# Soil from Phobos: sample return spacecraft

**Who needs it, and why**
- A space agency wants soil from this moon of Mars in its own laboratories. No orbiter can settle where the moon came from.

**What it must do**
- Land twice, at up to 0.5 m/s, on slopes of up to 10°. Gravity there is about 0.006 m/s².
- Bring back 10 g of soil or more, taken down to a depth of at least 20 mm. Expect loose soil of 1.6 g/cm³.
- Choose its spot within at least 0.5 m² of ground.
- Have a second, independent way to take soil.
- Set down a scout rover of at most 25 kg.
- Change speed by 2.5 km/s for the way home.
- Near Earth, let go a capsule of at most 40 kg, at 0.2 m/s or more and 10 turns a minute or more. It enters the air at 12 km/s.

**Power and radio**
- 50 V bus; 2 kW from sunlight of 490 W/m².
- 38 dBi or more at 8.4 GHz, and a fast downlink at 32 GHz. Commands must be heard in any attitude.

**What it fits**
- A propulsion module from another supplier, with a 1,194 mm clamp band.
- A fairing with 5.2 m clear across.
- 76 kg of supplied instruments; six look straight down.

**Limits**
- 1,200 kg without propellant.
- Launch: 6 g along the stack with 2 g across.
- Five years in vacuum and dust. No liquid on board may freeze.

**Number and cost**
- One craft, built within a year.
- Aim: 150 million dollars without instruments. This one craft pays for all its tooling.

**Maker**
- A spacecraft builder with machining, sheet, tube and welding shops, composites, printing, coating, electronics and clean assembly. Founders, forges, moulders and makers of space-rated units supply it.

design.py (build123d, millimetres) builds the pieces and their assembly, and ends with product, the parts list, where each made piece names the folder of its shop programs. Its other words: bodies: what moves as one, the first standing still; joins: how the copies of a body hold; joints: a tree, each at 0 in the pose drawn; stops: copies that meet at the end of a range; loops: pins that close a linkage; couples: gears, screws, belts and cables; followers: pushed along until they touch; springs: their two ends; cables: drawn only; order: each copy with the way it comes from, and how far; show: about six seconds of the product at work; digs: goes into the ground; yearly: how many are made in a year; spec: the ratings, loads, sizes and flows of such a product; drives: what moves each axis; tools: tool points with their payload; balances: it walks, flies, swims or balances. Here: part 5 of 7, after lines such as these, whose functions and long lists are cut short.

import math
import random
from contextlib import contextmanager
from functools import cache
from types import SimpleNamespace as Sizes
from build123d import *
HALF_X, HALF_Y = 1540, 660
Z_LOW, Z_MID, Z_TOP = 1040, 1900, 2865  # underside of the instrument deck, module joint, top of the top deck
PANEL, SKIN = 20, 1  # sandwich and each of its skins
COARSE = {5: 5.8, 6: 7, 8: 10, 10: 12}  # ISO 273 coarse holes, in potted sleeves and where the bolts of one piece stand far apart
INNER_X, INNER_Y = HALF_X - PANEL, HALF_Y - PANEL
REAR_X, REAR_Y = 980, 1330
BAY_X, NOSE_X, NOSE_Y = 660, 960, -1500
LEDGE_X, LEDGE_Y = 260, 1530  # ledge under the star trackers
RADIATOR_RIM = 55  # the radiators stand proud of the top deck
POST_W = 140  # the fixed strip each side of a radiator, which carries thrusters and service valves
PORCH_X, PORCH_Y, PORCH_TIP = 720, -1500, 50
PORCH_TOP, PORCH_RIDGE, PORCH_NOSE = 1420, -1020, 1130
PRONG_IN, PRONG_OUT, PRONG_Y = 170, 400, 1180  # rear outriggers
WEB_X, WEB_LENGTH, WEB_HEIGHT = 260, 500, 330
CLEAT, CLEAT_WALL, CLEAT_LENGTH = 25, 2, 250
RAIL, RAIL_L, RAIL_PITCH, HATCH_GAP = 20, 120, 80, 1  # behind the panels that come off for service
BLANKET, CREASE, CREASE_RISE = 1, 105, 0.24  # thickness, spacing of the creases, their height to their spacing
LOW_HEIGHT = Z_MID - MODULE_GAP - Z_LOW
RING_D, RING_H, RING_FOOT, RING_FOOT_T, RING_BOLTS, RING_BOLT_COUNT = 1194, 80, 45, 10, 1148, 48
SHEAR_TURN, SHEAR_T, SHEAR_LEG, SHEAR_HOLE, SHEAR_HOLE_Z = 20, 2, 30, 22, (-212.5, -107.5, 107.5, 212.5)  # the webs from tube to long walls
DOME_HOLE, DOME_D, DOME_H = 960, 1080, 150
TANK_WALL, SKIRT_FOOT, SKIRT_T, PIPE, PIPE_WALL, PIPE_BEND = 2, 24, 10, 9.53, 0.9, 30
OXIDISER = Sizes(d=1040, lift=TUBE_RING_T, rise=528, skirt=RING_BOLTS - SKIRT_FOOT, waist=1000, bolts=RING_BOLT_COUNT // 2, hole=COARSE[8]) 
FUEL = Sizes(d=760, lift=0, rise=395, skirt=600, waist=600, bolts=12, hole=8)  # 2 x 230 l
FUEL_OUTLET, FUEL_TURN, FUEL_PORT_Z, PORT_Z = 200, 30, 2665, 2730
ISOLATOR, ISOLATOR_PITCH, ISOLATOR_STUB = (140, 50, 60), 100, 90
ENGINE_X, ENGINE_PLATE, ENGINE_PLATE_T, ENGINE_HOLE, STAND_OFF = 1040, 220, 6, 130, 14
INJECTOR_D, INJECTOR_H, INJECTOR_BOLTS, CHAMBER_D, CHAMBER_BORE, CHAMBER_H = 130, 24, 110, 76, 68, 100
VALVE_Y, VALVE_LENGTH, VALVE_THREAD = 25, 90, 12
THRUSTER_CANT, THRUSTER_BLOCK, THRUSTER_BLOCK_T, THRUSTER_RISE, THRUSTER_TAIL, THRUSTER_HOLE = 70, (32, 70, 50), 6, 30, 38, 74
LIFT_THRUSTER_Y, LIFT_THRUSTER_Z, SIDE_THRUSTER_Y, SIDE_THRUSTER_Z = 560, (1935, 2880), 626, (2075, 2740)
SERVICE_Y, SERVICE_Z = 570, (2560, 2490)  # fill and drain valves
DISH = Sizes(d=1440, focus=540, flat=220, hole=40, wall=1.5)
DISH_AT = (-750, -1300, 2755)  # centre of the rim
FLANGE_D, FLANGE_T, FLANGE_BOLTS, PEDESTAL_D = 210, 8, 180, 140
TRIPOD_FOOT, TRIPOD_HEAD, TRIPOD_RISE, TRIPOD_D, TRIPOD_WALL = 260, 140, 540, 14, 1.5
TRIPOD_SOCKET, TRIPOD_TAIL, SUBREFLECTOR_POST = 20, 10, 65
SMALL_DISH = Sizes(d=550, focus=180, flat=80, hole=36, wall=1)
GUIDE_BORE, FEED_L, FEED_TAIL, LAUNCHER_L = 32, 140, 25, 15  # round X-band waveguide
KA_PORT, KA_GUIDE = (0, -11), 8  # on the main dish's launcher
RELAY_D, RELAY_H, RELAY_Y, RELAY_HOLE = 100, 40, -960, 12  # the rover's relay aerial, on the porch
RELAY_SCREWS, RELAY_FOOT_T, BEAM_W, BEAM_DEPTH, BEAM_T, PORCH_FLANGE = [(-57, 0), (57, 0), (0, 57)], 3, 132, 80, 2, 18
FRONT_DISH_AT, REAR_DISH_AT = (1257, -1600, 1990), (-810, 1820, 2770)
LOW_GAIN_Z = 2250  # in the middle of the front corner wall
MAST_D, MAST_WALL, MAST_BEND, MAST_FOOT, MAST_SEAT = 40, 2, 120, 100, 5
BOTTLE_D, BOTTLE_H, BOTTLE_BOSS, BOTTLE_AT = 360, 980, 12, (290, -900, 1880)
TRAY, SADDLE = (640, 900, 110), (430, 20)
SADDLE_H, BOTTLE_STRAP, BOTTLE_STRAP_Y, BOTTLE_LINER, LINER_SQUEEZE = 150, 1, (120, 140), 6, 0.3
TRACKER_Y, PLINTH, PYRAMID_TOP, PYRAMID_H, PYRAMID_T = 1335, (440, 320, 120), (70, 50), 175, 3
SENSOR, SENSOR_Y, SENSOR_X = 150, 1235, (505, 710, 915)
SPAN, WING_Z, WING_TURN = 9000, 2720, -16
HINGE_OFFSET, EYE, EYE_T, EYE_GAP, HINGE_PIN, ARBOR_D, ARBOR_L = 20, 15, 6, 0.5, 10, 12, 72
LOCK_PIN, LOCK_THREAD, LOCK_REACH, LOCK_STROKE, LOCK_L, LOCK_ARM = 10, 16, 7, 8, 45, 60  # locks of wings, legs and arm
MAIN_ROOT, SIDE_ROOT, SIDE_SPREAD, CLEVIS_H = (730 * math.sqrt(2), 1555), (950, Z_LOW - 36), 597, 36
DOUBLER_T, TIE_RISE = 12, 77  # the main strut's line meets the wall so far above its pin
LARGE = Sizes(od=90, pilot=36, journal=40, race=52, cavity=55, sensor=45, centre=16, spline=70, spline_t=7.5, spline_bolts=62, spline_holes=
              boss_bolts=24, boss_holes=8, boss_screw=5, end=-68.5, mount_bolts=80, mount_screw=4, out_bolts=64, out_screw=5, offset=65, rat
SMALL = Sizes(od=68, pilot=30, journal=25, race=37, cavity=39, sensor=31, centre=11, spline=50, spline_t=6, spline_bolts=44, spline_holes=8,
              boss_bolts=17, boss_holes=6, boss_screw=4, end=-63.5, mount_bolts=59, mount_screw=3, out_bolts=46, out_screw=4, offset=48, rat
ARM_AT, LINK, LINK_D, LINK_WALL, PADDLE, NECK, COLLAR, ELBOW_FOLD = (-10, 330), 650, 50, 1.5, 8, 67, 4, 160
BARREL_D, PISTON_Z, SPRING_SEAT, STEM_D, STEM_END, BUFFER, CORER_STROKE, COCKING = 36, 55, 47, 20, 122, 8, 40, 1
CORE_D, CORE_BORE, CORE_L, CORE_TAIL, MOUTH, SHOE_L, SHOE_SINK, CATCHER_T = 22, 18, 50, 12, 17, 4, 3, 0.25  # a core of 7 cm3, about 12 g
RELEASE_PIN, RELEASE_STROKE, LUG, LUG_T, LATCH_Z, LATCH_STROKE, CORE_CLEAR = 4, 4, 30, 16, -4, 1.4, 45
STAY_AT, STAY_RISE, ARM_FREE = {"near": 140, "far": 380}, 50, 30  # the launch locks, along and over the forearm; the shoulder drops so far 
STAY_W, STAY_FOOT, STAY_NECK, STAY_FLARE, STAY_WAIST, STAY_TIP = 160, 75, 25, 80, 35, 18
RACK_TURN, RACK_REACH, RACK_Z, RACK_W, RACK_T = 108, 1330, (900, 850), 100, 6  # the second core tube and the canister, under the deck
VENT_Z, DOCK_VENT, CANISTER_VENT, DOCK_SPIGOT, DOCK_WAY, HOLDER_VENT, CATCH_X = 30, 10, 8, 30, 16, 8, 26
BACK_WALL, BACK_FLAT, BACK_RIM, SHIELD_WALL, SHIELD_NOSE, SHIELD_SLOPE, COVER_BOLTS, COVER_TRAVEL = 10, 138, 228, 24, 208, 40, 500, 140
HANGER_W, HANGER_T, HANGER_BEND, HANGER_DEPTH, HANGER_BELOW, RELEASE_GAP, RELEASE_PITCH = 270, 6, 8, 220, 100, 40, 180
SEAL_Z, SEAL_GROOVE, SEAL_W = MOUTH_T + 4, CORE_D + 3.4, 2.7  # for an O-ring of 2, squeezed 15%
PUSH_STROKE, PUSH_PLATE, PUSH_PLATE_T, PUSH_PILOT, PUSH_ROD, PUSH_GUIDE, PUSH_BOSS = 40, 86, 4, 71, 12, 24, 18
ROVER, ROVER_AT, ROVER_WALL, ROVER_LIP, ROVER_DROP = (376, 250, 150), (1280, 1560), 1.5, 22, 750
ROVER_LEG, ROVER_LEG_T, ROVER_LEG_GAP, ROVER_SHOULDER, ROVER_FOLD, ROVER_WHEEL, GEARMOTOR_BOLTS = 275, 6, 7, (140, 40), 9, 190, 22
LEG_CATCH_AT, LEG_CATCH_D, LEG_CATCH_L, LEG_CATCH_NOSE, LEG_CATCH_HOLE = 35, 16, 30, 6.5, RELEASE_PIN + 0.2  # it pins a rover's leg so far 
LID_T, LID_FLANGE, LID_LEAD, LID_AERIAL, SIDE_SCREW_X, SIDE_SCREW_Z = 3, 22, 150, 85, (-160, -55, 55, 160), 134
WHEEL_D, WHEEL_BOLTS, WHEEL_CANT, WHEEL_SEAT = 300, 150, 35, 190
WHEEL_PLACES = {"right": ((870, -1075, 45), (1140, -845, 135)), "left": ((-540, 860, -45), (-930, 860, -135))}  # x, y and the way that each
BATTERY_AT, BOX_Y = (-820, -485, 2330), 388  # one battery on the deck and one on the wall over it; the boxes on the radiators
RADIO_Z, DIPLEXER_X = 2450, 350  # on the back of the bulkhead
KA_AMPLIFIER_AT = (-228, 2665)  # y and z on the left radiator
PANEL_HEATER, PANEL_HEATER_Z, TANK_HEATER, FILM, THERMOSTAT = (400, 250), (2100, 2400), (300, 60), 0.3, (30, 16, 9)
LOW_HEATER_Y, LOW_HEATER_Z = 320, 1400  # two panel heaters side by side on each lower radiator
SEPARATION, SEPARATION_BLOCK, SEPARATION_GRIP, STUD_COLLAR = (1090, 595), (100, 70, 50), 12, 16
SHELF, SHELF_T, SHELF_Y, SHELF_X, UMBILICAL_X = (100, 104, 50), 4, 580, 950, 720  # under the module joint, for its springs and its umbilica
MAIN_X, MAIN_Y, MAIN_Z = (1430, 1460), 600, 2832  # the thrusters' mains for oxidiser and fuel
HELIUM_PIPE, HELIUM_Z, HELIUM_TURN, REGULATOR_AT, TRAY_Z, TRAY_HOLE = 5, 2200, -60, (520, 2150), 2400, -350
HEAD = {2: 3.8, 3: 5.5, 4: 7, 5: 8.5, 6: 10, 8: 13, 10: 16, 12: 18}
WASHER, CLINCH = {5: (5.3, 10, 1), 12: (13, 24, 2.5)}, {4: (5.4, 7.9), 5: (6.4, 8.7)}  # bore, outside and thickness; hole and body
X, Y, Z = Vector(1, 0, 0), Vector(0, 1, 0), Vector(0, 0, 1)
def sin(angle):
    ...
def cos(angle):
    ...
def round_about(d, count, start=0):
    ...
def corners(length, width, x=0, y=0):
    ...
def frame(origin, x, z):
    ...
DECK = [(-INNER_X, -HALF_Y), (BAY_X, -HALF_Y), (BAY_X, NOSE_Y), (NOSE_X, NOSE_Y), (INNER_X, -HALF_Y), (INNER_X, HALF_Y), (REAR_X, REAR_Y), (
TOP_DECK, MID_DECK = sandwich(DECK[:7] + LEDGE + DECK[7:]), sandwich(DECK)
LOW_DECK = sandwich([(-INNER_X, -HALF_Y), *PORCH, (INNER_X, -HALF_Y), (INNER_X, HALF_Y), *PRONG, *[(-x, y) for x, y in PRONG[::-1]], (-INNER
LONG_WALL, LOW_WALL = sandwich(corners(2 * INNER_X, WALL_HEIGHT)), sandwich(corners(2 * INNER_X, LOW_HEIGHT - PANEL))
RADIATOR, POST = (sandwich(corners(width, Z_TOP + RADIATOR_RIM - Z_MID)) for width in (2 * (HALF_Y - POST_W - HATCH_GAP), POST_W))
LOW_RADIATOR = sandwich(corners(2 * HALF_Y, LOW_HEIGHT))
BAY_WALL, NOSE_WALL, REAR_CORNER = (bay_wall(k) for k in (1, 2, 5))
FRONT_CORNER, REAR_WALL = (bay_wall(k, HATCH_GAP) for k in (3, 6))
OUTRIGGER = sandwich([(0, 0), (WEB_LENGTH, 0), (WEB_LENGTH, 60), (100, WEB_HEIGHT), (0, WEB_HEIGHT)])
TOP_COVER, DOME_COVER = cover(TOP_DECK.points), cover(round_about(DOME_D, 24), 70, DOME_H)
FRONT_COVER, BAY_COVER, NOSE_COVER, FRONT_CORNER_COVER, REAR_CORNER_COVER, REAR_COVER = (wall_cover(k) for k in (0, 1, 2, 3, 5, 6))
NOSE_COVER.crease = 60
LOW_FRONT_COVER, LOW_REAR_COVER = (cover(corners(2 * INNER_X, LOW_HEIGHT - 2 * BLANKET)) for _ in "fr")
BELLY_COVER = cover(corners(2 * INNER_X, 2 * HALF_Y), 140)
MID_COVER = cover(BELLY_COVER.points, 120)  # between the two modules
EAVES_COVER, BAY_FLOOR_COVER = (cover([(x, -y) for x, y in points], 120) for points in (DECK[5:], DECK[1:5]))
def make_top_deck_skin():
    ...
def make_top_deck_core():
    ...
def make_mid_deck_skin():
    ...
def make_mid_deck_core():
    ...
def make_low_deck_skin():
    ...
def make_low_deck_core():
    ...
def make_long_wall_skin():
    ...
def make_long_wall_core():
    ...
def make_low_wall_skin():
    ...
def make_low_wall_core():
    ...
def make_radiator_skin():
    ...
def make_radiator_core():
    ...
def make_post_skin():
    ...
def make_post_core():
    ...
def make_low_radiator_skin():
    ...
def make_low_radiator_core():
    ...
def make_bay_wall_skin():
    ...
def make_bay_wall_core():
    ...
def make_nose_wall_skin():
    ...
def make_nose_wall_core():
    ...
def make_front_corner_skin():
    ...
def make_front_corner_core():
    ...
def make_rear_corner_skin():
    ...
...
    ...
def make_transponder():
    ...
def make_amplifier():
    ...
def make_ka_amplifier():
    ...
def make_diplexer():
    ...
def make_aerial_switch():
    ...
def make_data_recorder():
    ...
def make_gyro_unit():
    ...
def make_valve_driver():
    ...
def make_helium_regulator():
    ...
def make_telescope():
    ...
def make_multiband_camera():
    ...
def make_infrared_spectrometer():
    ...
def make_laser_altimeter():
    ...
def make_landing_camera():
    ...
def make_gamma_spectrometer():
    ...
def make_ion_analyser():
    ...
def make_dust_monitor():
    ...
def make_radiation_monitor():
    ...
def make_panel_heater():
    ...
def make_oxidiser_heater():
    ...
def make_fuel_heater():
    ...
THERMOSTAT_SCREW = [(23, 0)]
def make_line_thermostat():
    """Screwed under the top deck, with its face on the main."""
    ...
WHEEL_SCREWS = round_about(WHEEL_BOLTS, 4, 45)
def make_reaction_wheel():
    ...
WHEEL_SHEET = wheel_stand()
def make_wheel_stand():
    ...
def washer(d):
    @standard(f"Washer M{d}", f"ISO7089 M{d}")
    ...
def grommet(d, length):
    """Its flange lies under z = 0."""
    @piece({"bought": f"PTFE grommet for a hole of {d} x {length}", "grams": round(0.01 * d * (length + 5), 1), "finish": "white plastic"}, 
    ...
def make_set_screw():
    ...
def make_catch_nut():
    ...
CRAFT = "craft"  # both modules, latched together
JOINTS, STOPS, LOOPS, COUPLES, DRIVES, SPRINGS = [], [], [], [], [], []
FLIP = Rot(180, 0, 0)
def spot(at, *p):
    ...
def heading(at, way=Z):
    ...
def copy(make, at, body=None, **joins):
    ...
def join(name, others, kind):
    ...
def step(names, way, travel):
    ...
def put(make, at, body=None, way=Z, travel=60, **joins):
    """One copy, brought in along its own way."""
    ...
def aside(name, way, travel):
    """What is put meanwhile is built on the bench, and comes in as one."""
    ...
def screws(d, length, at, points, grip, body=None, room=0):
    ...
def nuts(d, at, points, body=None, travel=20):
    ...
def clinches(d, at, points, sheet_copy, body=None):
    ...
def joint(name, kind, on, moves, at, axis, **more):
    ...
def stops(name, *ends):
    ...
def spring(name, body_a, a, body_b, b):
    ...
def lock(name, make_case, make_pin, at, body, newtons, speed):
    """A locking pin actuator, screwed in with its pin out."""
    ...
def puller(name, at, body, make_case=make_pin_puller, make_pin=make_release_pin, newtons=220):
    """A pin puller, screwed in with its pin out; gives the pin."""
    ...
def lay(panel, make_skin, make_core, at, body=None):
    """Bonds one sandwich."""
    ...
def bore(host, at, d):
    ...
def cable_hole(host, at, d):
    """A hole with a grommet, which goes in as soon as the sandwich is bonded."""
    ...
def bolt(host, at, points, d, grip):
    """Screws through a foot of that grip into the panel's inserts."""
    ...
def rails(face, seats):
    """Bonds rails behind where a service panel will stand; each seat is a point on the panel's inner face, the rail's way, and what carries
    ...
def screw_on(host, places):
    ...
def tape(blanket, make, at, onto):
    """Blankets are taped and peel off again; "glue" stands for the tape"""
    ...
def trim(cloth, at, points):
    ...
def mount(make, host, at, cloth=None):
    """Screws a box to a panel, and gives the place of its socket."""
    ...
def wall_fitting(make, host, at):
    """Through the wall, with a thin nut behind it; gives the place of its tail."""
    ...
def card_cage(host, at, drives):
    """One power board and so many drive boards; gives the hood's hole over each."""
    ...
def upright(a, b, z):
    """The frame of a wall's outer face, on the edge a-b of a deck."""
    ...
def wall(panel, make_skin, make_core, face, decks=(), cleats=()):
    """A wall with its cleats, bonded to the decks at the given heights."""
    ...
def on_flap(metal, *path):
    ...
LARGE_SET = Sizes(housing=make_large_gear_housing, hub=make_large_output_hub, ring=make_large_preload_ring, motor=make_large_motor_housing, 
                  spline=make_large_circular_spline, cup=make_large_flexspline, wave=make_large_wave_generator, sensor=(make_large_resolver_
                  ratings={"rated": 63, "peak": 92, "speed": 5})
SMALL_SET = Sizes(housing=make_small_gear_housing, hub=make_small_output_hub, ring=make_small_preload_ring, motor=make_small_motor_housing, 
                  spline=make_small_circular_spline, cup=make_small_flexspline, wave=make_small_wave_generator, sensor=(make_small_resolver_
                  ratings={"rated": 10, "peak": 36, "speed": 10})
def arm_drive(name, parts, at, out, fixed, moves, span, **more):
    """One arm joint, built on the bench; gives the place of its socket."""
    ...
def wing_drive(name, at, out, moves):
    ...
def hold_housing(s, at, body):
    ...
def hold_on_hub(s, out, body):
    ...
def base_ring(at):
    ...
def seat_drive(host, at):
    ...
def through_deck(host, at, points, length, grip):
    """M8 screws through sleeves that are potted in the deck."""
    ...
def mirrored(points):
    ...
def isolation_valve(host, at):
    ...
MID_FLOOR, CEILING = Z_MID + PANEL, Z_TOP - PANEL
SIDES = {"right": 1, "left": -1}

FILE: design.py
SOCKETS, FUEL_TANKS, ISOLATORS = {}, {}, {}

with aside("middle deck", Z, 50):
    mid = lay(MID_DECK, make_mid_deck_skin, make_mid_deck_core, Pos(0, 0, Z_MID))
floor = lambda x, y, turn=0: Pos(x, y, MID_FLOOR) * Rot(0, 0, turn)
OXIDISER_AT = floor(0, 0) * Pos(0, 0, OXIDISER.lift)
low_ring = put(make_tube_ring, floor(0, 0), glue=mid.outer)
through_deck(mid, floor(0, 0) * FLIP, mirrored(RING_SCREWS[1::2]), 30, PANEL)
oxidiser = put(make_oxidiser_tank, OXIDISER_AT)
screws(8, 20, OXIDISER_AT, OXIDISER_SCREWS, SKIRT_T)
HEATERS = {(side, "oxidiser"): OXIDISER_AT * Pos(0, 0, OXIDISER.rise) * Rot(0, 0, 90 - 90 * s) for side, s in SIDES.items()}
for at in HEATERS.values():
    put(make_oxidiser_heater, at, way=X, glue=oxidiser)
shell = put(make_central_tube, floor(0, 0), travel=1100, glue=low_ring)
high_ring = put(make_tube_ring, Pos(0, 0, CEILING) * FLIP, way=-Z, travel=200, glue=shell)
SOCKETS["left", "battery"] = mount(make_battery, mid, floor(*BATTERY_AT[:2]))
for side, s in SIDES.items():
    at = floor(s * FUEL_X, 0, s * FUEL_TURN)
    FUEL_TANKS[side] = Sizes(name=put(make_fuel_tank, at, way=X * s, travel=500), at=at)
    through_deck(mid, at * FLIP, FUEL_SCREWS, 30, PANEL)
    HEATERS[side, "fuel"] = floor(s * FUEL_X, 0, 90) * Pos(0, 0, FUEL.rise)
    put(make_fuel_heater, HEATERS[side, "fuel"], way=X, glue=FUEL_TANKS[side].name)
    for k, (x, y, turn) in enumerate(WHEEL_PLACES[side]):
        canted = Rot(WHEEL_CANT, 0, 0)
        seat = floor(x, y, turn) * Pos(0, 0, -(canted * on_flap(WHEEL_SHEET, 0, 0)).position.Z) * canted
        with aside(f"{side} wheel {k + 1}", Z, 300):
            put(make_wheel_stand, seat)
            put(make_reaction_wheel, seat * Pos(0, 0, WHEEL_SHEET.t))
            screws(6, 12, seat * FLIP, WHEEL_SCREWS, 0)
        for leg, leaf in enumerate(WHEEL_SHEET.flaps):
            bolt(mid, seat * on_flap(WHEEL_SHEET, leg, 0), [hole[:2] for hole in leaf.flaps[0].holes], 6, WHEEL_SHEET.t)
        SOCKETS[side, "wheel", k] = seat * Pos(0, 0, WHEEL_SHEET.t + 115)

# The exploration module is dropped after the ascent: the four nuts let go, and four springs of 100 N push the modules apart and pull the umbilical.
SEPARATION_SPOTS = corners(2 * SEPARATION[0], 2 * SEPARATION[1])
for x, y in SEPARATION_SPOTS:
    step([copy(make_separation_nut, floor(x, y)), copy(make_separation_stud, floor(x, y))], Z, 5 - STUD_END)
    bolt(mid, floor(x, y), NUT_SCREWS, 6, 5)
    bore(mid, floor(x, y), STUD_COLLAR + 2)
UMBILICAL = floor(UMBILICAL_X, SHELF_Y)
put(make_umbilical, UMBILICAL)
bolt(mid, UMBILICAL, NUT_SCREWS, 6, 3)
bore(mid, UMBILICAL, UMBILICAL_D + 2)

WALL_Z, BETWEEN, WALLS = (Z_MID + Z_TOP) / 2, [(MID_FLOOR, 1), (CEILING, -1)], {}
LOW_GAIN_AT = Pos(0, LOW_GAIN_Z - WALL_Z)
edge = lambda k: upright(DECK[k], DECK[(k + 1) % len(DECK)], WALL_Z)
for name, panel, make_skin, make_core, face, cleats in (
        ("front", LONG_WALL, make_long_wall_skin, make_long_wall_core, upright(DECK[0], DECK[4], WALL_Z), (-1360, -450, 450, 1360)),
        ("bulkhead", LONG_WALL, make_long_wall_skin, make_long_wall_core, upright(DECK[5], DECK[8], WALL_Z), (-1360, -450, 450, 1360)),
        ("bay", BAY_WALL, make_bay_wall_skin, make_bay_wall_core, edge(1), (0,)),
        ("nose", NOSE_WALL, make_nose_wall_skin, make_nose_wall_core, edge(2), ()),
        ("right corner", REAR_CORNER, make_rear_corner_skin, make_rear_corner_core, edge(5), (0,)),
        ("left corner", REAR_CORNER, make_rear_corner_skin, make_rear_corner_core, edge(7), (0,))):
    with aside(name + " wall", Z, 1000):
        host = WALLS[name] = wall(panel, make_skin, make_core, face, BETWEEN, cleats)
        if name == "front":
            SOCKETS["helium"] = mount(make_helium_regulator, host, frame((REGULATOR_AT[0], -INNER_Y, REGULATOR_AT[1]), X, Y))
            SOCKETS["right", "battery"] = mount(make_battery, host, frame((BATTERY_AT[0], -INNER_Y, BATTERY_AT[2]), X, Y))
        if name == "bulkhead":
            SOCKETS["aerial switch"] = mount(make_aerial_switch, host, frame((0, HALF_Y, RADIO_Z), X, Y))
            SOCKETS.update({(side, "diplexer"): mount(make_diplexer, host, frame((s * DIPLEXER_X, HALF_Y, RADIO_Z), X, Y)) for side, s in SIDES.items()})
        if name.endswith("corner"):
            SOCKETS[name, "low gain"] = wall_fitting(make_low_gain_aerial, host, face * LOW_GAIN_AT)
        if name == "bay":
            inside = lambda y, z: frame((BAY_X + PANEL, y, z), Z, X)
            SOCKETS["valve driver"] = mount(make_valve_driver, host, inside(-1360, 2130))
            SOCKETS["recorder"] = mount(make_data_recorder, host, inside(-1150, 2680))
            SOCKETS.update({(side, "gyro"): mount(make_gyro_unit, host, inside(-1370, 2560 + s * 130)) for side, s in SIDES.items()})
        # Oxidiser is handled on the front wall and fuel on the bulkhead
        for k in {"front": [-1], "bulkhead": [1]}.get(name, []):
            for side, s in SIDES.items():
                ISOLATORS[side, k] = isolation_valve(host, frame((s * (ENGINE_X + k * VALVE_Y - ISOLATOR_PITCH / 2), k * INNER_Y, PORT_Z), X * s, Y * -k))
    join(mid.outer, [host.core, *host.lower], "glue")

for name, k in (("front", -1), ("bulkhead", 1)):
    for side, s in SIDES.items():
        outward, aslant = Vector(s * sin(SHEAR_TURN), k * cos(SHEAR_TURN)), Vector(s * cos(SHEAR_TURN), -k * sin(SHEAR_TURN))
        at = frame(outward * SHEAR_START - aslant * SHEAR_SIDE + Z * WALL_Z, outward, aslant)
        with aside(f"{name} {side} shear web", Z, 1000):
            web = put(make_shear_web, at, glue=[shell, WALLS[name].inner])
            if name == "front":
                step([copy(grommet(SHEAR_HOLE, SHEAR_T), at * Pos(x, y * s), glue=web) for x, y, _ in SHEAR_SHEET.holes[::2]], -aslant, 10)

ENGINE_PIPES = {}
for side, s in SIDES.items():
    put(make_oxidiser_pipe, frame((s * (PORT_X - 12), 0, PORT_Z), -Y, X * s), travel=150, weld=[oxidiser, ISOLATORS[side, -1].name])
    put(make_fuel_pipe, frame(spot(FUEL_TANKS[side].at, 0, FUEL_OUTLET, FUEL_PORT_Z - 12 - MID_FLOOR), Y, Z), weld=[FUEL_TANKS[side].name, ISOLATORS[side, 1].name])
    ENGINE_PIPES[side] = [put(make_engine_pipe, frame((s * (ENGINE_X + k * VALVE_Y), 0, VALVE_Z + 10), Y * k, -Z), way=-Z, weld=ISOLATORS[side, k].name) for k in (-1, 1)]

with aside("top deck", Z, 200):
    top = lay(TOP_DECK, make_top_deck_skin, make_top_deck_core, Pos(0, 0, CEILING))
    for side, s in SIDES.items():
        for n, k in enumerate((-1, 1)):
            HEATERS[side, "main", n] = frame((s * MAIN_X[n], k * 300, CEILING), Y, -Z)
            put(make_line_thermostat, HEATERS[side, "main", n])
            bolt(top, HEATERS[side, "main", n], THERMOSTAT_SCREW, 5, 2)
join(top.inner, [high_ring, *(name for host in WALLS.values() for name in (host.core, *host.upper))], "glue")

# One wall of each bay and the two radiators are screwed on, and come off with the boxes that they carry; no pipe touches them
DECK_RAILS, HATCHES = [(MID_FLOOR + RAIL / 2, mid.outer), (CEILING - RAIL / 2, top.inner)], {}
UPPER_ARMING = frame((-260, REAR_Y, 2250), -X, Y)
for name, panel, make_skin, make_core, face, spread in (("front corner", FRONT_CORNER, make_front_corner_skin, make_front_corner_core, edge(3), 380), ("rear", REAR_WALL, make_rear_wall_skin, make_rear_wall_core, edge(6), 600)):
    HATCHES[name] = rails(face, [(spot(face, u, z - WALL_Z, -PANEL), heading(face, X), deck) for u in (-spread, spread) for z, deck in DECK_RAILS])
    with aside(name + " wall", heading(face), 400):
        host = WALLS[name] = wall(panel, make_skin, make_core, face)
        if name == "rear":
            SOCKETS["upper cage"] = card_cage(host, UPPER_ARMING * frame((0, 250, -PANEL), -X, -Z), 2)
            SOCKETS["upper arming"] = wall_fitting(make_arming_plug, host, UPPER_ARMING)
        else:
            SOCKETS[name, "low gain"] = wall_fitting(make_low_gain_aerial, host, face * LOW_GAIN_AT)
    screw_on(host, HATCHES[name])

roof = lambda x, y, turn=0: Pos(x, y, Z_TOP) * Rot(0, 0, turn)
bore(top, roof(0, 0), DOME_HOLE)
top_cloth = tape(TOP_COVER, make_top_blanket, roof(0, 0), top.outer)
trim(top_cloth, roof(0, 0), round_about(RING_D + 12, 36))
tape(DOME_COVER, make_dome_blanket, roof(0, 0), top.outer)
put(make_separation_ring, roof(0, 0), travel=200)
through_deck(top, roof(0, 0), RING_SCREWS, 40, RING_FOOT_T)

for side, s in SIDES.items():
    at = roof(s * ENGINE_X, 0, 90 - 90 * s)
    face = at * Pos(0, 0, ENGINE_PLATE_T + STAND_OFF)
    with aside(side + " engine", Z, 120):
        with aside(side + " thrust chamber", Z, 120):
            # Both seams are electron-beam welds. Chamber and nozzle are coated as one, over their seam; the injector then goes on the chamber's bare, cool end
            chamber = put(make_chamber, face * Pos(0, 0, INJECTOR_H))
            put(make_nozzle, face * Pos(0, 0, INJECTOR_H + CHAMBER_H), weld=chamber)
            put(make_injector, face, way=-Z, weld=chamber)
        for x, pipe in zip((-VALVE_Y, VALVE_Y), ENGINE_PIPES[side]):
            put(make_engine_valve, face * Pos(x, 0), way=-Z, weld=pipe)
        step([copy(make_stand_off, at * Pos(x, y, ENGINE_PLATE_T)) for x, y in INJECTOR_SCREWS], -Z, 100)
        put(make_engine_plate, at, way=-Z, travel=120)
        screws(6, 30, at * FLIP, INJECTOR_SCREWS, 0)
    bolt(top, at, ENGINE_SCREWS, 8, ENGINE_PLATE_T)
    bore(top, at, ENGINE_HOLE)
    trim(top_cloth, at, corners(ENGINE_PLATE + 8, ENGINE_PLATE + 8))

# On each post one thruster fires down, one up and two along y, all leaning 20 degrees outward and past the wings.
# The four that fire down lift with 75 N, against a weight of 13 on Phobos; with those that fire up they give 42 N m about x, and the side ones 25 more.
RADIATOR_Z, THRUSTERS = (Z_MID + Z_TOP + RADIATOR_RIM) / 2, []
for side, s in SIDES.items():
    for k, name in ((-1, "front"), (1, "bulkhead")):
        outside = lambda y, z, x_way=Z: frame((s * HALF_X, k * y, z), x_way, X * s)
        with aside(f"{side} {name} post", X * s, 100):
            host = lay(POST, make_post_skin, make_post_core, frame((s * (HALF_X - PANEL / 2) - k * PANEL / 2, k * (HALF_Y - POST_W / 2), RADIATOR_Z), Y * k, X * k))
            inner = host.inner if s == k else host.outer
            put(make_cleat, frame((s * INNER_X, k * INNER_Y, WALL_Z), X * -s, Z * (s * k)), way=X, glue=[inner, WALLS[name].inner])
            for y, z, way in (*zip([LIFT_THRUSTER_Y] * 2, LIFT_THRUSTER_Z, (-Z, Z)), *((SIDE_THRUSTER_Y, z, Y * k) for z in SIDE_THRUSTER_Z)):
                at = outside(y, z, -way)
                put(make_thruster_block, at)
                bolt(host, at, BLOCK_SCREWS, 6, THRUSTER_BLOCK_T)
                put(make_thruster, at * THRUSTER_SEAT, travel=THRUSTER_TAIL + 4)
                screws(4, 10, at * THRUSTER_SEAT, THRUSTER_SCREWS, 3)
                cable_hole(host, at * Pos(THRUSTER_HOLE, 0), 36)
                THRUSTERS.append(Sizes(side=side, end=k, at=at, lift=way == -Z))
            valves = (make_fuel_fill_valve, make_fuel_vent_valve) if k > 0 else (make_oxidiser_fill_valve, make_helium_fill_valve if s > 0 else make_oxidiser_vent_valve)
            for n, (make, z) in enumerate(zip(valves, SERVICE_Z)):
                SOCKETS[side, k, "service", n] = wall_fitting(make, host, outside(SERVICE_Y, z))
        join(inner, [mid.core, top.core, WALLS[name].core], "glue")

WINGS, RADIATORS = {}, {}
for side, s in SIDES.items():
    face = upright((s * HALF_X, -s * HALF_Y), (s * HALF_X, s * HALF_Y), RADIATOR_Z)
    wing = Pos(0, 0, WING_Z) * Rot(WING_TURN, 0, 0) * Rot(0, 90 - 90 * s, 0)
    at, out = frame((s * YOKE_START, 0, WING_Z), Z, X * s), wing * frame((YOKE_START, 0, 0), Z, X)
    WINGS[side] = Sizes(frame=wing, at=at, out=out)
    places = rails(face, [((s * INNER_X, y, z), Y, deck) for y in (-420, -200, 200, 420) for z, deck in DECK_RAILS])
    with aside(side + " radiator", X * s, 300):
        host = RADIATORS[side] = wall(RADIATOR, make_radiator_skin, make_radiator_core, face)
        for key, make, k, z in (("regulator", make_power_regulator, 1, 2230), ("computer", make_computer, -1, 2230), ("transponder", make_transponder, 1, 2620), ("amplifier", make_amplifier, -1, 2620)):
            SOCKETS[side, key] = mount(make, host, frame((s * INNER_X, s * k * BOX_Y, z), Z, X * -s))
        if side == "left":
            SOCKETS["Ka amplifier"] = mount(make_ka_amplifier, host, frame((s * INNER_X, *KA_AMPLIFIER_AT), Z, X * -s))
        for z in PANEL_HEATER_Z:
            HEATERS[side, "panel", z] = frame((s * INNER_X, 0, z), Y, X * -s)
            put(make_panel_heater, HEATERS[side, "panel", z], glue=host.inner)
        with aside(side + " wing drive unit", X * -s, 120):
            SOCKETS[side, "stepper"] = wing_drive(side + " wing", at, out, side + " yoke")
            base_ring(at)
        seat_drive(host, at)
    screw_on(host, places)

CLOTHS = {name: tape(blanket, make, edge(k), WALLS[name].outer) for name, blanket, make, k in (
    ("front", FRONT_COVER, make_front_blanket, 0), ("bay", BAY_COVER, make_bay_blanket, 1), ("nose", NOSE_COVER, make_nose_blanket, 2), ("front corner", FRONT_CORNER_COVER, make_front_corner_blanket, 3),
    ("right corner", REAR_CORNER_COVER, make_rear_corner_blanket, 5), ("left corner", REAR_CORNER_COVER, make_rear_corner_blanket, 7), ("rear", REAR_COVER, make_rear_blanket, 6))}
trim(CLOTHS["rear"], frame((0, REAR_Y, Z_TOP), -X, Y), corners(2 * LEDGE_X + 8, 2 * PANEL + 8))
trim(CLOTHS["rear"], UPPER_ARMING, corners(40, 40))
for name in ("front corner", "right corner"):
    trim(CLOTHS[name], WALLS[name].face * LOW_GAIN_AT, corners(68, 68))
for name, places in HATCHES.items():
    for at in places:
        trim(CLOTHS[name], at, corners(RAIL_L, RAIL))
eaves = tape(EAVES_COVER, make_eaves_blanket, Pos(0, 0, Z_MID) * FLIP, mid.inner)
tape(BAY_FLOOR_COVER, make_bay_floor_blanket, Pos(0, 0, Z_MID) * FLIP, mid.inner)
mid_cloth = tape(MID_COVER, make_mid_deck_blanket, Pos(0, 0, Z_MID) * FLIP, mid.inner)
for at, points in ((floor(0, 0), RING_SCREWS[1::2]), *((tank.at, mirrored(FUEL_SCREWS)) for tank in FUEL_TANKS.values())):
    for x, y in points:
        trim(mid_cloth, at * Pos(x, y), corners(HEAD[8] + 6, HEAD[8] + 6))
for x, y in SEPARATION_SPOTS:
    trim(mid_cloth, floor(x, math.copysign(INNER_Y - SEPARATION_BLOCK[1] / 2, y)), corners(SEPARATION_BLOCK[0] + 8, SEPARATION_BLOCK[1] + 8))
for x, y in corners(2 * SHELF_X, 2 * SHELF_Y):
    trim(mid_cloth, floor(x, y), round_about(PUSH_SPRING.outer + 12, 12))
trim(mid_cloth, UMBILICAL, round_about(UMBILICAL_D + 20, 12))

# ---- sensors, bottle and antennas

for side, s in SIDES.items():
    for x in SENSOR_X:
        at = roof(s * x, SENSOR_Y)
        put(make_deck_sensor, at)
        bolt(top, at, SENSOR_SCREWS, 5, 4)
        cable_hole(top, at, 16)
    trim(top_cloth, roof(s * SENSOR_X[1], SENSOR_Y + 40), corners(SENSOR_X[2] - SENSOR_X[0] + SENSOR + 44, SENSOR + 90))

pyramid = roof(0, TRACKER_Y) * Pos(0, 0, -on_flap(PYRAMID_SHEET, 0, 0, 0).position.Z)
with aside("star trackers", Z, 60):
    put(make_tracker_pyramid, pyramid)
    for side, k in (("right", 1), ("left", 3)):
        at = SOCKETS[side, "tracker"] = pyramid * on_flap(PYRAMID_SHEET, k) * Pos(*PYRAMID_SHEET.flaps[k].holes[0][:2], PYRAMID_SHEET.t)
        put(make_star_tracker, at)
        screws(6, 16, at, NUT_SCREWS, 4)
        nuts(6, at * Pos(0, 0, -PYRAMID_SHEET.t) * FLIP, NUT_SCREWS, travel=12)
for k, slope in enumerate(PYRAMID_SHEET.flaps):
    bolt(top, pyramid * on_flap(PYRAMID_SHEET, k, 0, 0), [hole[:2] for hole in slope.flaps[0].flaps[0].holes], 5, PYRAMID_SHEET.t)
trim(top_cloth, roof(0, TRACKER_Y + 30), corners(2 * SENSOR_X[0], PLINTH[1] + 130))
cable_hole(top, roof(0, TRACKER_Y - 100), 30)

front_wall = lambda x, z: frame((x, -HALF_Y, z), X, -Y)
tray = front_wall(BOTTLE_AT[0], TRAY_Z)
put(make_bottle_tray, tray)
saddles = {y: put(make_bottle_saddle, tray * frame((0, y, TRAY_SHEET.t), X, -Y), way=Y) for y in SADDLE_Y}
for y in SADDLE_Y:
    bolt(WALLS["front"], tray * Pos(0, y), SADDLE_SCREWS, 8, 14 + TRAY_SHEET.t)
with aside("helium bottle", -Y, 200):
    bottle = put(make_helium_bottle, Pos(*BOTTLE_AT))
    for y, saddle in saddles.items():
        put(make_bottle_liner, Pos(*BOTTLE_AT[:2], TRAY_Z + y - SADDLE[1] / 2), way=Z * math.copysign(1, y), travel=BOTTLE_H / 2, glue=[bottle, saddle])
straps = []
for y in SADDLE_Y:
    at = tray * frame((0, y, TRAY_SHEET.t), X, -Y)
    straps.append(put(make_bottle_strap, at, way=Y, travel=BOTTLE_D))
    for seat in STRAP_SEATS:
        screws(6, 12, at * seat, [(0, 0)], BOTTLE_STRAP)
put(make_bottle_blanket, tray * Pos(0, 0, TRAY_SHEET.t + BOTTLE_STAND), travel=200, glue=[bottle, *straps])
trim(CLOTHS["front"], tray, corners(2 * TRAY[0], 2 * TRAY[1], TRAY[0] / 2 - 6))

def launcher(name, at, guide, make=make_launcher):
    put(make, at, way=-Z, glue=guide)
    SOCKETS[name, "aerial"] = at * Pos(0, 0, -LAUNCHER_L) * FLIP


root = front_wall(DISH_AT[0], DISH_AT[2])
dish = root * Pos(0, 0, PEDESTAL_L + 2 * FLANGE_T)
flange = put(make_dish_flange, root)
bolt(WALLS["front"], root, FLANGE_SCREWS, 6, FLANGE_T)
cable_hole(WALLS["front"], root, 44)
trim(CLOTHS["front"], root * Pos(0, 30), corners(FLANGE_D + 8, FLANGE_D + 68))
pedestal = put(make_pedestal, root * Pos(0, 0, FLANGE_T), glue=flange)
with aside("main dish", -Y, 60):
    reflector = put(make_main_dish, dish)
    put(make_dish_flange, dish * FLIP, glue=[reflector, pedestal])
    launcher("main", dish * Pos(0, 0, DISH.wall), put(make_feed_horn, dish * Pos(0, 0, DISH.wall), glue=reflector), make_dual_band_launcher)
    SOCKETS["Ka port"] = dish * Pos(*KA_PORT, DISH.wall - LAUNCHER_L) * FLIP
    struts = [put(make_tripod_strut, dish * seat, glue=put(make_tripod_socket, dish * seat, glue=reflector)) for seat in TRIPOD_SEATS]
    with aside("subreflector", -Y, 60):
        head = put(make_tripod_head, dish * Pos(0, 0, TRIPOD_RISE), glue=struts)
        post = put(make_subreflector_post, dish * Pos(0, 0, TRIPOD_RISE - SUBREFLECTOR_POST), way=-Z, glue=head)
        put(make_subreflector, dish * Pos(0, 0, TRIPOD_RISE - SUBREFLECTOR_POST - SMALL_DISH.wall), way=-Z, glue=post)

MAST_FEET = {"front corner": frame(MAST_ROOT, Z.cross(CORNER_OUT) * -1, CORNER_OUT), "rear": frame((REAR_DISH_AT[0], REAR_Y, REAR_DISH_AT[2]), -X, Y)}
for name, make, centre, way in (("front corner", make_front_mast, FRONT_DISH_AT, -Y), ("rear", make_rear_mast, REAR_DISH_AT, Y)):
    root, dish = MAST_FEET[name], frame(Vector(centre) - way * (SMALL_DEPTH - MAST_SEAT), X, way)
    foot = put(make_mast_foot, root)
    bolt(WALLS[name], root, MAST_SCREWS, 6, MAST_SEAT)
    cable_hole(WALLS[name], root, 20)
    trim(CLOTHS[name], root, corners(MAST_FOOT + 8, MAST_FOOT + 8))
    mast = put(make, root * Pos(0, 0, MAST_SEAT), glue=foot)
    with aside(name + " small dish", way, 60):
        feed = put(make_small_feed, dish, glue=mast)
        launcher(name, dish * Pos(0, 0, -FEED_TAIL), feed)
        put(make_small_dish, dish, travel=FEED_L + 5, glue=feed)
        put(make_splash_plate, dish * Pos(0, 0, FEED_L), glue=feed)

# ---- exploration module

LOW_FLOOR, TIE_X, LOW_WALLS = Z_LOW + PANEL, HALF_Y + DOUBLER_T + MAIN_STAND + CLEVIS_X, {}
ARM_BASE, ARM_UNLOCKED = frame((*ARM_AT, LOW_FLOOR + rear_face(LARGE)), X, -Z), {name + " arm lock": LOCK_STROKE for name in STAY_AT}
belly = Sizes(blanket=BELLY_COVER, at=Pos(0, 0, Z_LOW) * FLIP)
rear_wall = lambda x, z: frame((x, HALF_Y, z), Z, Y)
LOWER_ARMING = rear_wall(480, 1500)


def shelf(host, x, s):
    """Gives the middle of its top."""
    at = Pos(x, s * SHELF_Y, Z_MID - RELEASE_GAP - SHELF_T) * Rot(0, 0, 90 - 90 * s)
    name = put(make_shelf, at, way=-Y)
    bolt(host, at * on_flap(SHELF_SHEET, 0) * Pos(0, 0, SHELF_T) * FLIP, mirrored(SHELF_SCREWS), 6, SHELF_T)
    return name, at * Pos(0, 0, SHELF_T)


def push_spring(at, carrier):
    """Bonded by its seat; it spans the release gap."""
    seat = put(make_spring_seat, at, glue=carrier)
    return put(make_push_spring, at * Pos(0, 0, PUSH_PLATE_T), glue=seat)


with aside("exploration module", -Z, 100):
    low = lay(LOW_DECK, make_low_deck_skin, make_low_deck_core, Pos(0, 0, Z_LOW))
    for key, make, x, y in (("telescope", make_telescope, 520, -330), ("multiband", make_multiband_camera, -520, -330), ("altimeter", make_laser_altimeter, 850, 0), ("infrared", make_infrared_spectrometer, -880, 0),
                            ("right camera", make_landing_camera, 1330, 0), ("left camera", make_landing_camera, -1330, 0), ("gamma", make_gamma_spectrometer, -520, 350), ("radiation", make_radiation_monitor, 0, -330)):
        SOCKETS[key] = mount(make, low, Pos(x, y, LOW_FLOOR), belly if make.lens else None)
    SOCKETS["lower cage"] = card_cage(low, Pos(420, 380, LOW_FLOOR), 5)
    with aside("arm base unit", Z, 120):
        SOCKETS["arm base"] = arm_drive("arm base", LARGE_SET, ARM_BASE, ARM_BASE, CRAFT, "turret", [-150, 150], after={**ARM_UNLOCKED, "shoulder": ARM_FREE})
        base_ring(ARM_BASE)
    seat_drive(low, ARM_BASE)
    trim(belly, ARM_BASE, round_about(400, 12))
    for name, s in (("front", -1), ("rear", 1)):
        face = upright((s * INNER_X, s * HALF_Y), (-s * INNER_X, s * HALF_Y), LOW_FLOOR + (LOW_HEIGHT - PANEL) / 2)
        with aside(f"lower {name} wall", Z, 900):
            host = LOW_WALLS[name] = wall(LOW_WALL, make_low_wall_skin, make_low_wall_core, face, [(LOW_FLOOR, 1)], (-1300, -450, 450, 1300))
            for k in (-1, 1):
                at = frame((k * SEPARATION[0], s * INNER_Y, Z_MID - SEPARATION_BLOCK[2] / 2), X * s, Y * -s)
                put(make_separation_bracket, at)
                bolt(host, at, SEPARATION_SCREWS, 8, 10)
                carrier, at = shelf(host, k * SHELF_X, s)
                push_spring(at, carrier)
            if name == "rear":
                _, at = shelf(host, UMBILICAL_X, s)
                put(make_umbilical_plug, at)
                screws(6, 16, at, NUT_SCREWS, 3)
                nuts(6, at * Pos(0, 0, -SHELF_T) * FLIP, NUT_SCREWS, travel=12)
                SOCKETS["umbilical plug"] = at * Pos(0, 0, -PLUG_TAIL) * FLIP
                SOCKETS["lower arming"] = wall_fitting(make_arming_plug, host, LOWER_ARMING)
        join(low.outer, [host.core, *host.lower], "glue")
        for x in (-WEB_X, WEB_X):
            with aside(f"{name} outrigger {'left' if x < 0 else 'right'}", Z, 400):
                web = lay(OUTRIGGER, make_outrigger_skin, make_outrigger_core, frame((x - s * PANEL / 2, s * HALF_Y, LOW_FLOOR), Y * s, X * s))
            join(web.core, [low.outer, host.outer], "glue")
            for k in (1, -1):
                corner, skin_copy = Vector(x + k * PANEL / 2, s * HALF_Y, LOW_FLOOR), web.outer if k == s else web.inner
                for along, away, carrier in ((Z, Y * s, host.outer), (Y * s, Z, low.outer)):
                    put(make_cleat, frame(corner + along * (40 + CLEAT_LENGTH / 2), away, away.cross(X * k)), way=Y, glue=[skin_copy, carrier])
    for x in (-TIE_X, TIE_X):
        feet = {name: frame((x, s * INNER_Y, MAIN_ROOT[1] + TIE_RISE), X * -s, Y * -s) for name, s in (("front", -1), ("rear", 1))}
        with aside(f"{'left' if x < 0 else 'right'} leg tie", Vector(math.copysign(cos(8), x), 0, -sin(8)), 1000):
            tie = put(make_leg_tie, feet["front"] * Pos(0, 0, MAST_SEAT))
            for at in feet.values():
                put(make_mast_foot, at, way=-Z, glue=tie)
        for name, at in feet.items():
            for point in MAST_SCREWS:
                bolt(LOW_WALLS[name], at, [point], 6, MAST_SEAT)
nuts(10, Pos(0, 0, Z_MID - SEPARATION_BLOCK[2]) * FLIP, SEPARATION_SPOTS)

tape(BELLY_COVER, make_belly_blanket, belly.at, low.inner)
LOW_CLOTHS = {}
for name, blanket, make, s, wide, high in (("front", LOW_FRONT_COVER, make_low_front_blanket, -1, PORCH_X, PORCH_TOP + PORCH_FLANGE + 4), ("rear", LOW_REAR_COVER, make_low_rear_blanket, 1, PRONG_OUT, LOW_FLOOR + WEB_HEIGHT)):
    LOW_CLOTHS[name] = tape(blanket, make, LOW_WALLS[name].face * Pos(0, -PANEL / 2), LOW_WALLS[name].outer)
    trim(LOW_CLOTHS[name], frame((0, s * HALF_Y, Z_LOW), X * -s, Y * s), corners(2 * wide + 8, 2 * (high - Z_LOW) + 8))
trim(LOW_CLOTHS["rear"], LOWER_ARMING, corners(40, 40))
beam, porch = Pos(0, 0, PORCH_TOP - BEAM_T), Pos(0, 0, PORCH_TOP + BLANKET)
with aside("relay beam", -Y, 60):
    clinches(5, beam * FLIP, mirrored(PORCH_HOLES[1:]), put(make_relay_beam, beam))
for k in (0, 1):
    bolt(LOW_WALLS["front"], beam * on_flap(BEAM_SHEET, k, 0), BEAM_SCREWS, 5, BEAM_T)
put(make_porch_tent, Location(), way=-Y, travel=900, glue=[low.core, LOW_WALLS["front"].outer])
# The washers stand in the tent's holes, so that the screws clamp metal only
step([copy(washer(5), Pos(x, y, PORCH_TOP)) for x, y in PORCH_HOLES[1:]], Z, 10)
put(make_porch_radiator, porch, way=-Y)
porch_flange = porch * on_flap(PORCH_SHEET, 0)
step([copy(washer(5), porch_flange * Pos(x, y, PORCH_SHEET.t)) for x, y in PORCH_SCREWS], heading(porch_flange), 10)
bolt(LOW_WALLS["front"], porch_flange, PORCH_SCREWS, 5, PORCH_SHEET.t + WASHER[5][2])
RELAY_AT = porch * Pos(0, RELAY_Y, PORCH_SHEET.t)
put(make_relay_aerial, RELAY_AT)
screws(5, 12, RELAY_AT, RELAY_SCREWS, RELAY_FOOT_T)
SOCKETS["ion"] = mount(make_ion_analyser, LOW_WALLS["rear"], rear_wall(-1260, 1640), LOW_CLOTHS["rear"])
SOCKETS["dust"] = mount(make_dust_monitor, LOW_WALLS["rear"], rear_wall(-440, 1640), LOW_CLOTHS["rear"])

# ---- rover


def release_units(make_fixed, make_free, at, body, spots, grip):
    """Between a host's face at z = 0 and what it carries; gives the first."""
    pairs = [[copy(make_fixed, at * Pos(x, y)), copy(make_free, at * Pos(x, y), body)] for x, y in spots]
    for pair in pairs:
        step(pair, -heading(at), 30)
    nuts(10, at * Pos(0, 0, RELEASE_GAP + grip), spots, body)
    return pairs[0]


ROVER_SEAT = rear_wall(*ROVER_AT)
rover = ROVER_SEAT * Pos(0, 0, RELEASE_GAP + LID_T + ROVER[2]) * FLIP
bore(LOW_WALLS["rear"], ROVER_SEAT, PUSH_GUIDE)
guide = put(make_pusher_guide, ROVER_SEAT, glue=LOW_WALLS["rear"].outer)
rod = put(make_pusher_rod, ROVER_SEAT, "rover pusher", -Z, 110)
spring(put(make_push_spring, ROVER_SEAT), CRAFT, spot(ROVER_SEAT), "rover pusher", spot(ROVER_SEAT, 0, 0, PUSH_TOP))
pusher = put(make_pusher_plate, ROVER_SEAT, "rover pusher", glue=rod)
joint("rover pusher", "slide", CRAFT, "rover pusher", spot(ROVER_SEAT), Y, range=[-2, PUSH_STROKE])
stops("rover pusher", (-2, pusher, guide), (PUSH_STROKE, rod, guide))
ROVER_MOTORS, ROVER_ARRAYS = [], [f"rover {side} array" for side in SIDES]
UPRIGHT = {f"rover {end} {side} leg": s * turn for end, turn in (("front", 210 - ROVER_FOLD), ("rear", 150 - ROVER_FOLD)) for side, s in SIDES.items()}
ROVER_UNLOCKED = {leg + " catch": RELEASE_STROKE for leg in UPRIGHT}

with aside("rover", Y, 100):
    put(make_rover_tub, rover, "rover")
    put(make_rover_electronics, rover * Pos(0, 0, ROVER_WALL), "rover", travel=160)
    screws(4, 10, rover * FLIP, SERVICE_SCREWS, 0, "rover")
    for end, sx in (("front", 1), ("rear", -1)):
        for side, sy in SIDES.items():
            leg, wheel = f"rover {end} {side} leg", f"rover {end} {side} wheel"
            motor = rover * frame((sx * ROVER_SHOULDER[0], sy * (ROVER[1] / 2 - ROVER_WALL), ROVER_SHOULDER[1]), X, Y * sy)
            limb = rover * frame((sx * ROVER_SHOULDER[0], sy * (ROVER[1] / 2 + ROVER_LEG_GAP), ROVER_SHOULDER[1]), (-sx * cos(ROVER_FOLD), 0, sx * sin(ROVER_FOLD)), Y * sy)
            hub = limb * Pos(ROVER_LEG, 0, ROVER_LEG_T)
            by = step([copy(make_leg_motor, motor, "rover"), copy(make_leg_motor_shaft, limb * Pos(0, 0, -ROVER_LEG_GAP - ROVER_WALL), leg)], -heading(motor), 20)
            screws(3, 8, motor, GEARMOTOR_SCREWS, ROVER_WALL, "rover")
            catch = limb * Pos(LEG_CATCH_AT, 0, -ROVER_LEG_GAP - ROVER_WALL) * FLIP
            puller(leg + " catch", catch, "rover", make_leg_catch, make_leg_catch_pin, 40)
            put(make_catch_nut, catch * Pos(0, 0, -ROVER_WALL) * FLIP, "rover", travel=15)
            joint(leg, "hinge", "rover", leg, spot(motor), heading(motor), after={"rover release": ROVER_DROP, leg + " catch": RELEASE_STROKE})
            DRIVES.append({"joint": leg, "by": by, "rated": 2, "peak": 3, "speed": 5, "brake": False})
            with aside(leg, heading(limb), 30):
                put(make_rover_leg, limb, leg)
                by = step([copy(make_wheel_motor, hub, leg), copy(make_wheel_motor_shaft, hub, wheel)], heading(hub), 20)
                screws(3, 12, hub * FLIP, GEARMOTOR_SCREWS, ROVER_LEG_T, leg)
            put(make_set_screw, limb * Pos(-14, 0, ROVER_LEG_T / 2) * Rot(0, -90, 0), leg, travel=14)
            joint(wheel, "hinge", leg, wheel, spot(hub, 0, 0, 30), heading(hub))
            DRIVES.append({"joint": wheel, "by": by, "rated": 2, "peak": 3, "speed": 5, "brake": False})
            ROVER_MOTORS.append(Sizes(leg=leg, wheel=wheel, motor=motor, limb=limb, hub=hub, catch=catch, shaft=by[1], end=sx))
    for drive in ROVER_MOTORS:
        put(make_rover_wheel, drive.hub, drive.wheel, glue=drive.shaft)
    put(make_rover_camera, rover * Pos(ROVER_SHOULDER[0], 0, ROVER_WALL), "rover", travel=160)
    screws(4, 10, rover * Pos(ROVER_SHOULDER[0], 0) * FLIP, CAMERA_SCREWS, 0, "rover")
    deck = rover * Pos(0, 0, ROVER[2])
    with aside("rover lid", heading(deck), 40):
        lid = put(make_rover_lid, deck, "rover")
        for k in (0, 1):
            clinches(4, deck * on_flap(LID_SHEET, k) * FLIP, mirrored(LID_NUTS), lid, "rover")
        put(grommet(8, LID_T), deck * Pos(LID_LEAD, 0), "rover", -Z, 10, glue=lid)
        put(make_rover_aerial, deck * Pos(LID_AERIAL, 0, LID_T), "rover", travel=20)
        nuts(10, deck * FLIP, [(LID_AERIAL, 0)], "rover")
        pair = release_units(make_release_socket, make_release_stud, ROVER_SEAT, "rover", ROVER_SPOTS, LID_T)
        joint("rover release", "slide", CRAFT, "rover", spot(ROVER_SEAT, *ROVER_SPOTS[0], RELEASE_GAP / 2), Y, range=[0, ROVER_DROP], comes_out=True, holds_by=pair)
        stops("rover release", (0, *pair))
        # Through this connector the craft charges, warms and tests the rover until it is let go
        ROVER_LINK_SEAT = ROVER_SEAT * Pos(*ROVER_LINK_AT)
        step([copy(make_rover_socket, ROVER_LINK_SEAT), copy(make_rover_plug, ROVER_LINK_SEAT, "rover")], -Y, 30)
        nuts(10, ROVER_SEAT * Pos(0, 0, RELEASE_GAP + LID_T), [ROVER_LINK_AT], "rover")
        for name, s in zip(ROVER_ARRAYS, SIDES.values()):
            at = deck * Pos(0, s * ROVER_ARRAY_Y, LID_T)
            pair = step([copy(make_rover_cells, at, "rover", glue=lid), copy(make_rover_leaves, at * Pos(0, 0, ROVER_LEAF[2]), name)], heading(at), 30)
            joint(name, "hinge", "rover", name, spot(at, 0, s * ROVER_LEAF[1] / 2, ROVER_LEAF[2]), heading(at, X * -s), range=[0, 180], holds_by=pair, after={"rover release": ROVER_DROP, **ROVER_UNLOCKED, **UPRIGHT})
            stops(name, (0, *pair), (180, *pair))
    screws(4, 10, deck * FLIP, LID_SCREWS, ROVER_WALL, "rover")
    nuts(4, deck * Pos(0, 0, LID_T), LID_SCREWS, "rover", 10)
    for k in (0, 1):
        screws(4, 8, deck * on_flap(LID_SHEET, k), LID_NUTS, LID_T + ROVER_WALL, "rover")
FOLLOWERS = [{"joint": "rover pusher", "between": [pusher, lid], "toward": 1}]
nuts(10, ROVER_SEAT * Pos(0, 0, -PANEL) * FLIP, [*ROVER_SPOTS, ROVER_LINK_AT])
for x, y in (*ROVER_SPOTS, ROVER_LINK_AT):
    bore(LOW_WALLS["rear"], ROVER_SEAT * Pos(x, y), COARSE[10])
trim(LOW_CLOTHS["rear"], ROVER_SEAT, corners(ROVER[0] + 90, ROVER[1] + 150))

for side, s in SIDES.items():
    face = upright((s * HALF_X, -s * HALF_Y), (s * HALF_X, s * HALF_Y), Z_LOW + LOW_HEIGHT / 2)
    places = rails(face, [*(((s * INNER_X, y, LOW_FLOOR + RAIL / 2), Y, low.outer) for y in (-400, 400)),
                          *(((s * INNER_X, k * (INNER_Y - RAIL / 2), Z_MID - 100), Z, LOW_WALLS[name].inner) for k, name in ((-1, "front"), (1, "rear")))])
    with aside(f"lower {side} radiator", X * s, 30):
        host = wall(LOW_RADIATOR, make_low_radiator_skin, make_low_radiator_core, face)
        for k in (-1, 1):
            HEATERS[side, "low", k] = frame((s * INNER_X, k * LOW_HEATER_Y, LOW_HEATER_Z), Y * k, X * -s)
            put(make_panel_heater, HEATERS[side, "low", k], glue=host.inner)
    screw_on(host, places)

# ---- arm
#
# For the launch two locks like the wings' pin the forearm to stays under the deck. Once they let go, the brakes hold the arm.


def crossed(s, out):
    """The next drive's place on a cross bracket."""
    return out * frame((3 - s.od / 2 - rear_face(s), 0, s.offset), -Z, X)


def far_end(s, out):
    """The next drive's place on a link."""
    return out * frame((LINK, 0, rear_face(s)), -X, -Z)


def link(name, out, make_end, s, eyes=()):
    """Two fittings bonded into a tube, with the eyes of its launch locks; gives the place of the drive at its far end."""
    with aside(name, heading(out), 30):
        near = put(make_hub_fitting, out * Pos(0, 0, PADDLE / 2), name)
        pipe = put(make_arm_tube, out * Pos(NECK + COLLAR, 0, PADDLE / 2) * Rot(0, 90, 0), name, glue=near)
        for along in eyes:
            put(make_forearm_eye, out * frame((along + EYE_GAP, 0, PADDLE / 2), -Y, X), name, travel=LINK - along, glue=pipe)
        put(make_end, out * Pos(LINK, 0, PADDLE / 2) * Rot(0, 0, 180), name, -X, glue=pipe)
    hold_on_hub(LARGE, out, name)
    return far_end(s, out)


def fit_drive(name, parts, at, turn, fixed, moves, span, **more):
    with aside(name + " unit", heading(at), 120):
        SOCKETS[name] = arm_drive(name, parts, at, at * Rot(0, 0, turn), fixed, moves, span, **more)
    hold_housing(parts.size, at, fixed)
    return at * Rot(0, 0, turn)


def sample_unit(make, at, body, stud=None):
    """A core tube or the canister, with its petals and its shoe."""
    with aside(body, heading(at) * (1 if stud else -1), 20 if stud else CORE_L + 10):
        barrel = put(make, at, body)
        join(barrel, stud or put(make_spare_stud, at, body, -Z, 20), "glue")
        if make is make_sample_canister:
            put(make_canister_screen, at * Pos(0, 0, CORE_TAIL + 3), body, glue=barrel)
        petals = put(make_core_catcher, at * Pos(0, 0, CORE_L - SHOE_SINK - CATCHER_T), body, travel=10, glue=barrel)
        return barrel, petals, put(make_cutting_shoe, at * Pos(0, 0, CORE_L), body, travel=10, glue=barrel)


def sealed_holder(name, make, at, body, carrier):
    """Its spigot is bonded in the carrier; gives it and its mouth."""
    with aside(name, -heading(at), 40):
        cup = put(make, at, body, glue=carrier)
        put(make_container_seal, at * Pos(0, 0, SEAL_Z + SEAL_W / 2), body, -Z, 25)
        return cup, put(make_container_mouth, at, body, -Z, 25, glue=cup)


put(make_shoulder_bracket, ARM_BASE, "turret")
hold_on_hub(LARGE, ARM_BASE, "turret")
SHOULDER = fit_drive("shoulder", LARGE_SET, crossed(LARGE, ARM_BASE), 90, "turret", "upper arm", [0, 185], after=ARM_UNLOCKED)
ARM_LOCKS = {}
for name, make in (("near", make_near_arm_stay), ("far", make_far_arm_stay)):
    at = far_end(LARGE, SHOULDER) * Rot(0, 0, STAY_LEAN) * frame((STAY_AT[name], -STAY_RISE, PADDLE / 2), -Z, -X)
    hook, ARM_LOCKS[name] = at * on_flap(STAY_SHEETS[name], 0) * Pos(0, 0, HANGER_T) * FLIP, at * Pos(0, 0, HANGER_T)
    step([copy(make, at)], heading(hook), 60)
    bolt(low, hook, mirrored(STAY_SCREWS), 6, HANGER_T)
    trim(belly, hook, corners(STAY_W + 16, 110, 0, -30))
ELBOW = fit_drive("elbow", LARGE_SET, link("upper arm", SHOULDER, make_elbow_fitting, LARGE), 180 - ELBOW_FOLD, "upper arm", "forearm", [0, ELBOW_FOLD], after=ARM_UNLOCKED)
WRIST = fit_drive("wrist pitch", SMALL_SET, link("forearm", ELBOW, make_wrist_fitting, SMALL, STAY_AT.values()), 180, "forearm", "wrist", [-120, 120])
for name, at in ARM_LOCKS.items():
    lock(name + " arm lock", make_wing_lock, make_wing_lock_pin, at, CRAFT, 60, 40)
put(make_wrist_bracket, WRIST, "wrist")
hold_on_hub(SMALL, WRIST, "wrist")
HAND = fit_drive("wrist roll", SMALL_SET, crossed(SMALL, WRIST), 0, "wrist", "hand", [-120, 120])
with aside("corer", heading(HAND), 60):
    barrel = put(make_corer_barrel, HAND, "hand")
    buffer = put(make_corer_buffer, HAND * Pos(0, 0, LIP_Z - BUFFER), "hand", -Z, LIP_Z + 5, glue=barrel)
    ram = put(make_corer_piston, HAND, "corer", -Z, STEM_END + 5)
    spring(put(make_corer_spring, HAND * Pos(0, 0, 3), "hand", -Z), "hand", spot(HAND, 0, 0, 3), "corer", spot(HAND, 0, 0, SPRING_SEAT))
hold_on_hub(SMALL, HAND, "hand")
put(make_puller_collar, HAND * Pos(0, 0, PULLER_AT.position.Z), "hand", travel=80, glue=barrel)
release_pin = puller("corer release", HAND * PULLER_AT, "hand")
CORE_AT = HAND * Pos(0, 0, STEM_END)
socket, latch, stud = step([copy(make_core_socket, CORE_AT, "corer", glue=ram), copy(make_core_latch, CORE_AT * LATCH_AT, "core latch"), copy(make_core_stud, CORE_AT, "core tube")], heading(HAND), 25)
core_tube, catcher, shoe = sample_unit(make_core_tube, CORE_AT, "core tube", stud)
joint("corer", "slide", "hand", "corer", spot(HAND, 0, 0, PISTON_Z), heading(HAND), range=[-COCKING, CORER_STROKE], after={"corer release": RELEASE_STROKE}, holds_by=[release_pin, ram])
stops("corer", (-COCKING, ram, f"{make_small_output_hub.piece}-2"), (CORER_STROKE, ram, buffer))
joint("core latch", "slide", "corer", "core latch", spot(CORE_AT * LATCH_AT, 0, 0, 4), heading(HAND, X), range=[0, LATCH_STROKE])
DRIVES.append({"joint": "core latch", "by": [socket, latch], "rated": 20, "peak": 20, "speed": 10, "brake": False})
joint("core release", "slide", "corer", "core tube", spot(CORE_AT), heading(HAND), range=[0, CORE_CLEAR + PUSH_STROKE + COVER_TRAVEL], after={"core latch": LATCH_STROKE}, comes_out=True, holds_by=[latch, stud])
stops("core release", (0, socket, stud))

# The rack's mouths look at the arm
RACK_AT = Pos(*ARM_AT) * Rot(0, 0, -RACK_TURN) * frame((HAND.position.X - ARM_AT[0], RACK_REACH, RACK_Z[0]), -X, Y)
rack = put(make_rack, RACK_AT * Pos(0, 0, CONTAINER_L), way=-Y)
hook = RACK_AT * Pos(0, 0, CONTAINER_L) * on_flap(RACK_SHEET, 0) * Pos(0, 0, RACK_T) * FLIP
bolt(low, hook, mirrored(RACK_SCREWS), 6, RACK_T)
trim(belly, hook, corners(RACK_W + 16, 130, 0, -40))
RACKED = {"second core tube": (make_spare_holder, make_core_tube), "canister": (make_canister_dock, make_sample_canister)}
holders = [sealed_holder(name + " holder", RACKED[name][0], RACK_AT * Pos(x, y), CRAFT, rack) for name, (x, y) in zip(RACKED, RACK_SEATS)]
put(make_rack_catch, RACK_AT, way=-Z, travel=20, glue=[mouth for _, mouth in holders])
for name, (x, y), (cup, _), seat in zip(RACKED, RACK_SEATS, holders, CATCH_SEATS):
    at = RACK_AT * Pos(x, y)
    barrel, _, tip = sample_unit(RACKED[name][1], at, name)
    catch = puller(name + " catch", RACK_AT * seat, CRAFT)
    joint(name, "slide", CRAFT, name, spot(at, 0, 0, SEAL_Z), -heading(at), range=[0, CONTAINER_FLOOR], comes_out=True, holds_by=[catch, barrel], after={name + " catch": RELEASE_STROKE})
    stops(name, (0, tip, cup))

SOCKETS["dock"] = at * Pos(0, 0, CONTAINER_L + DOCK_SPIGOT)
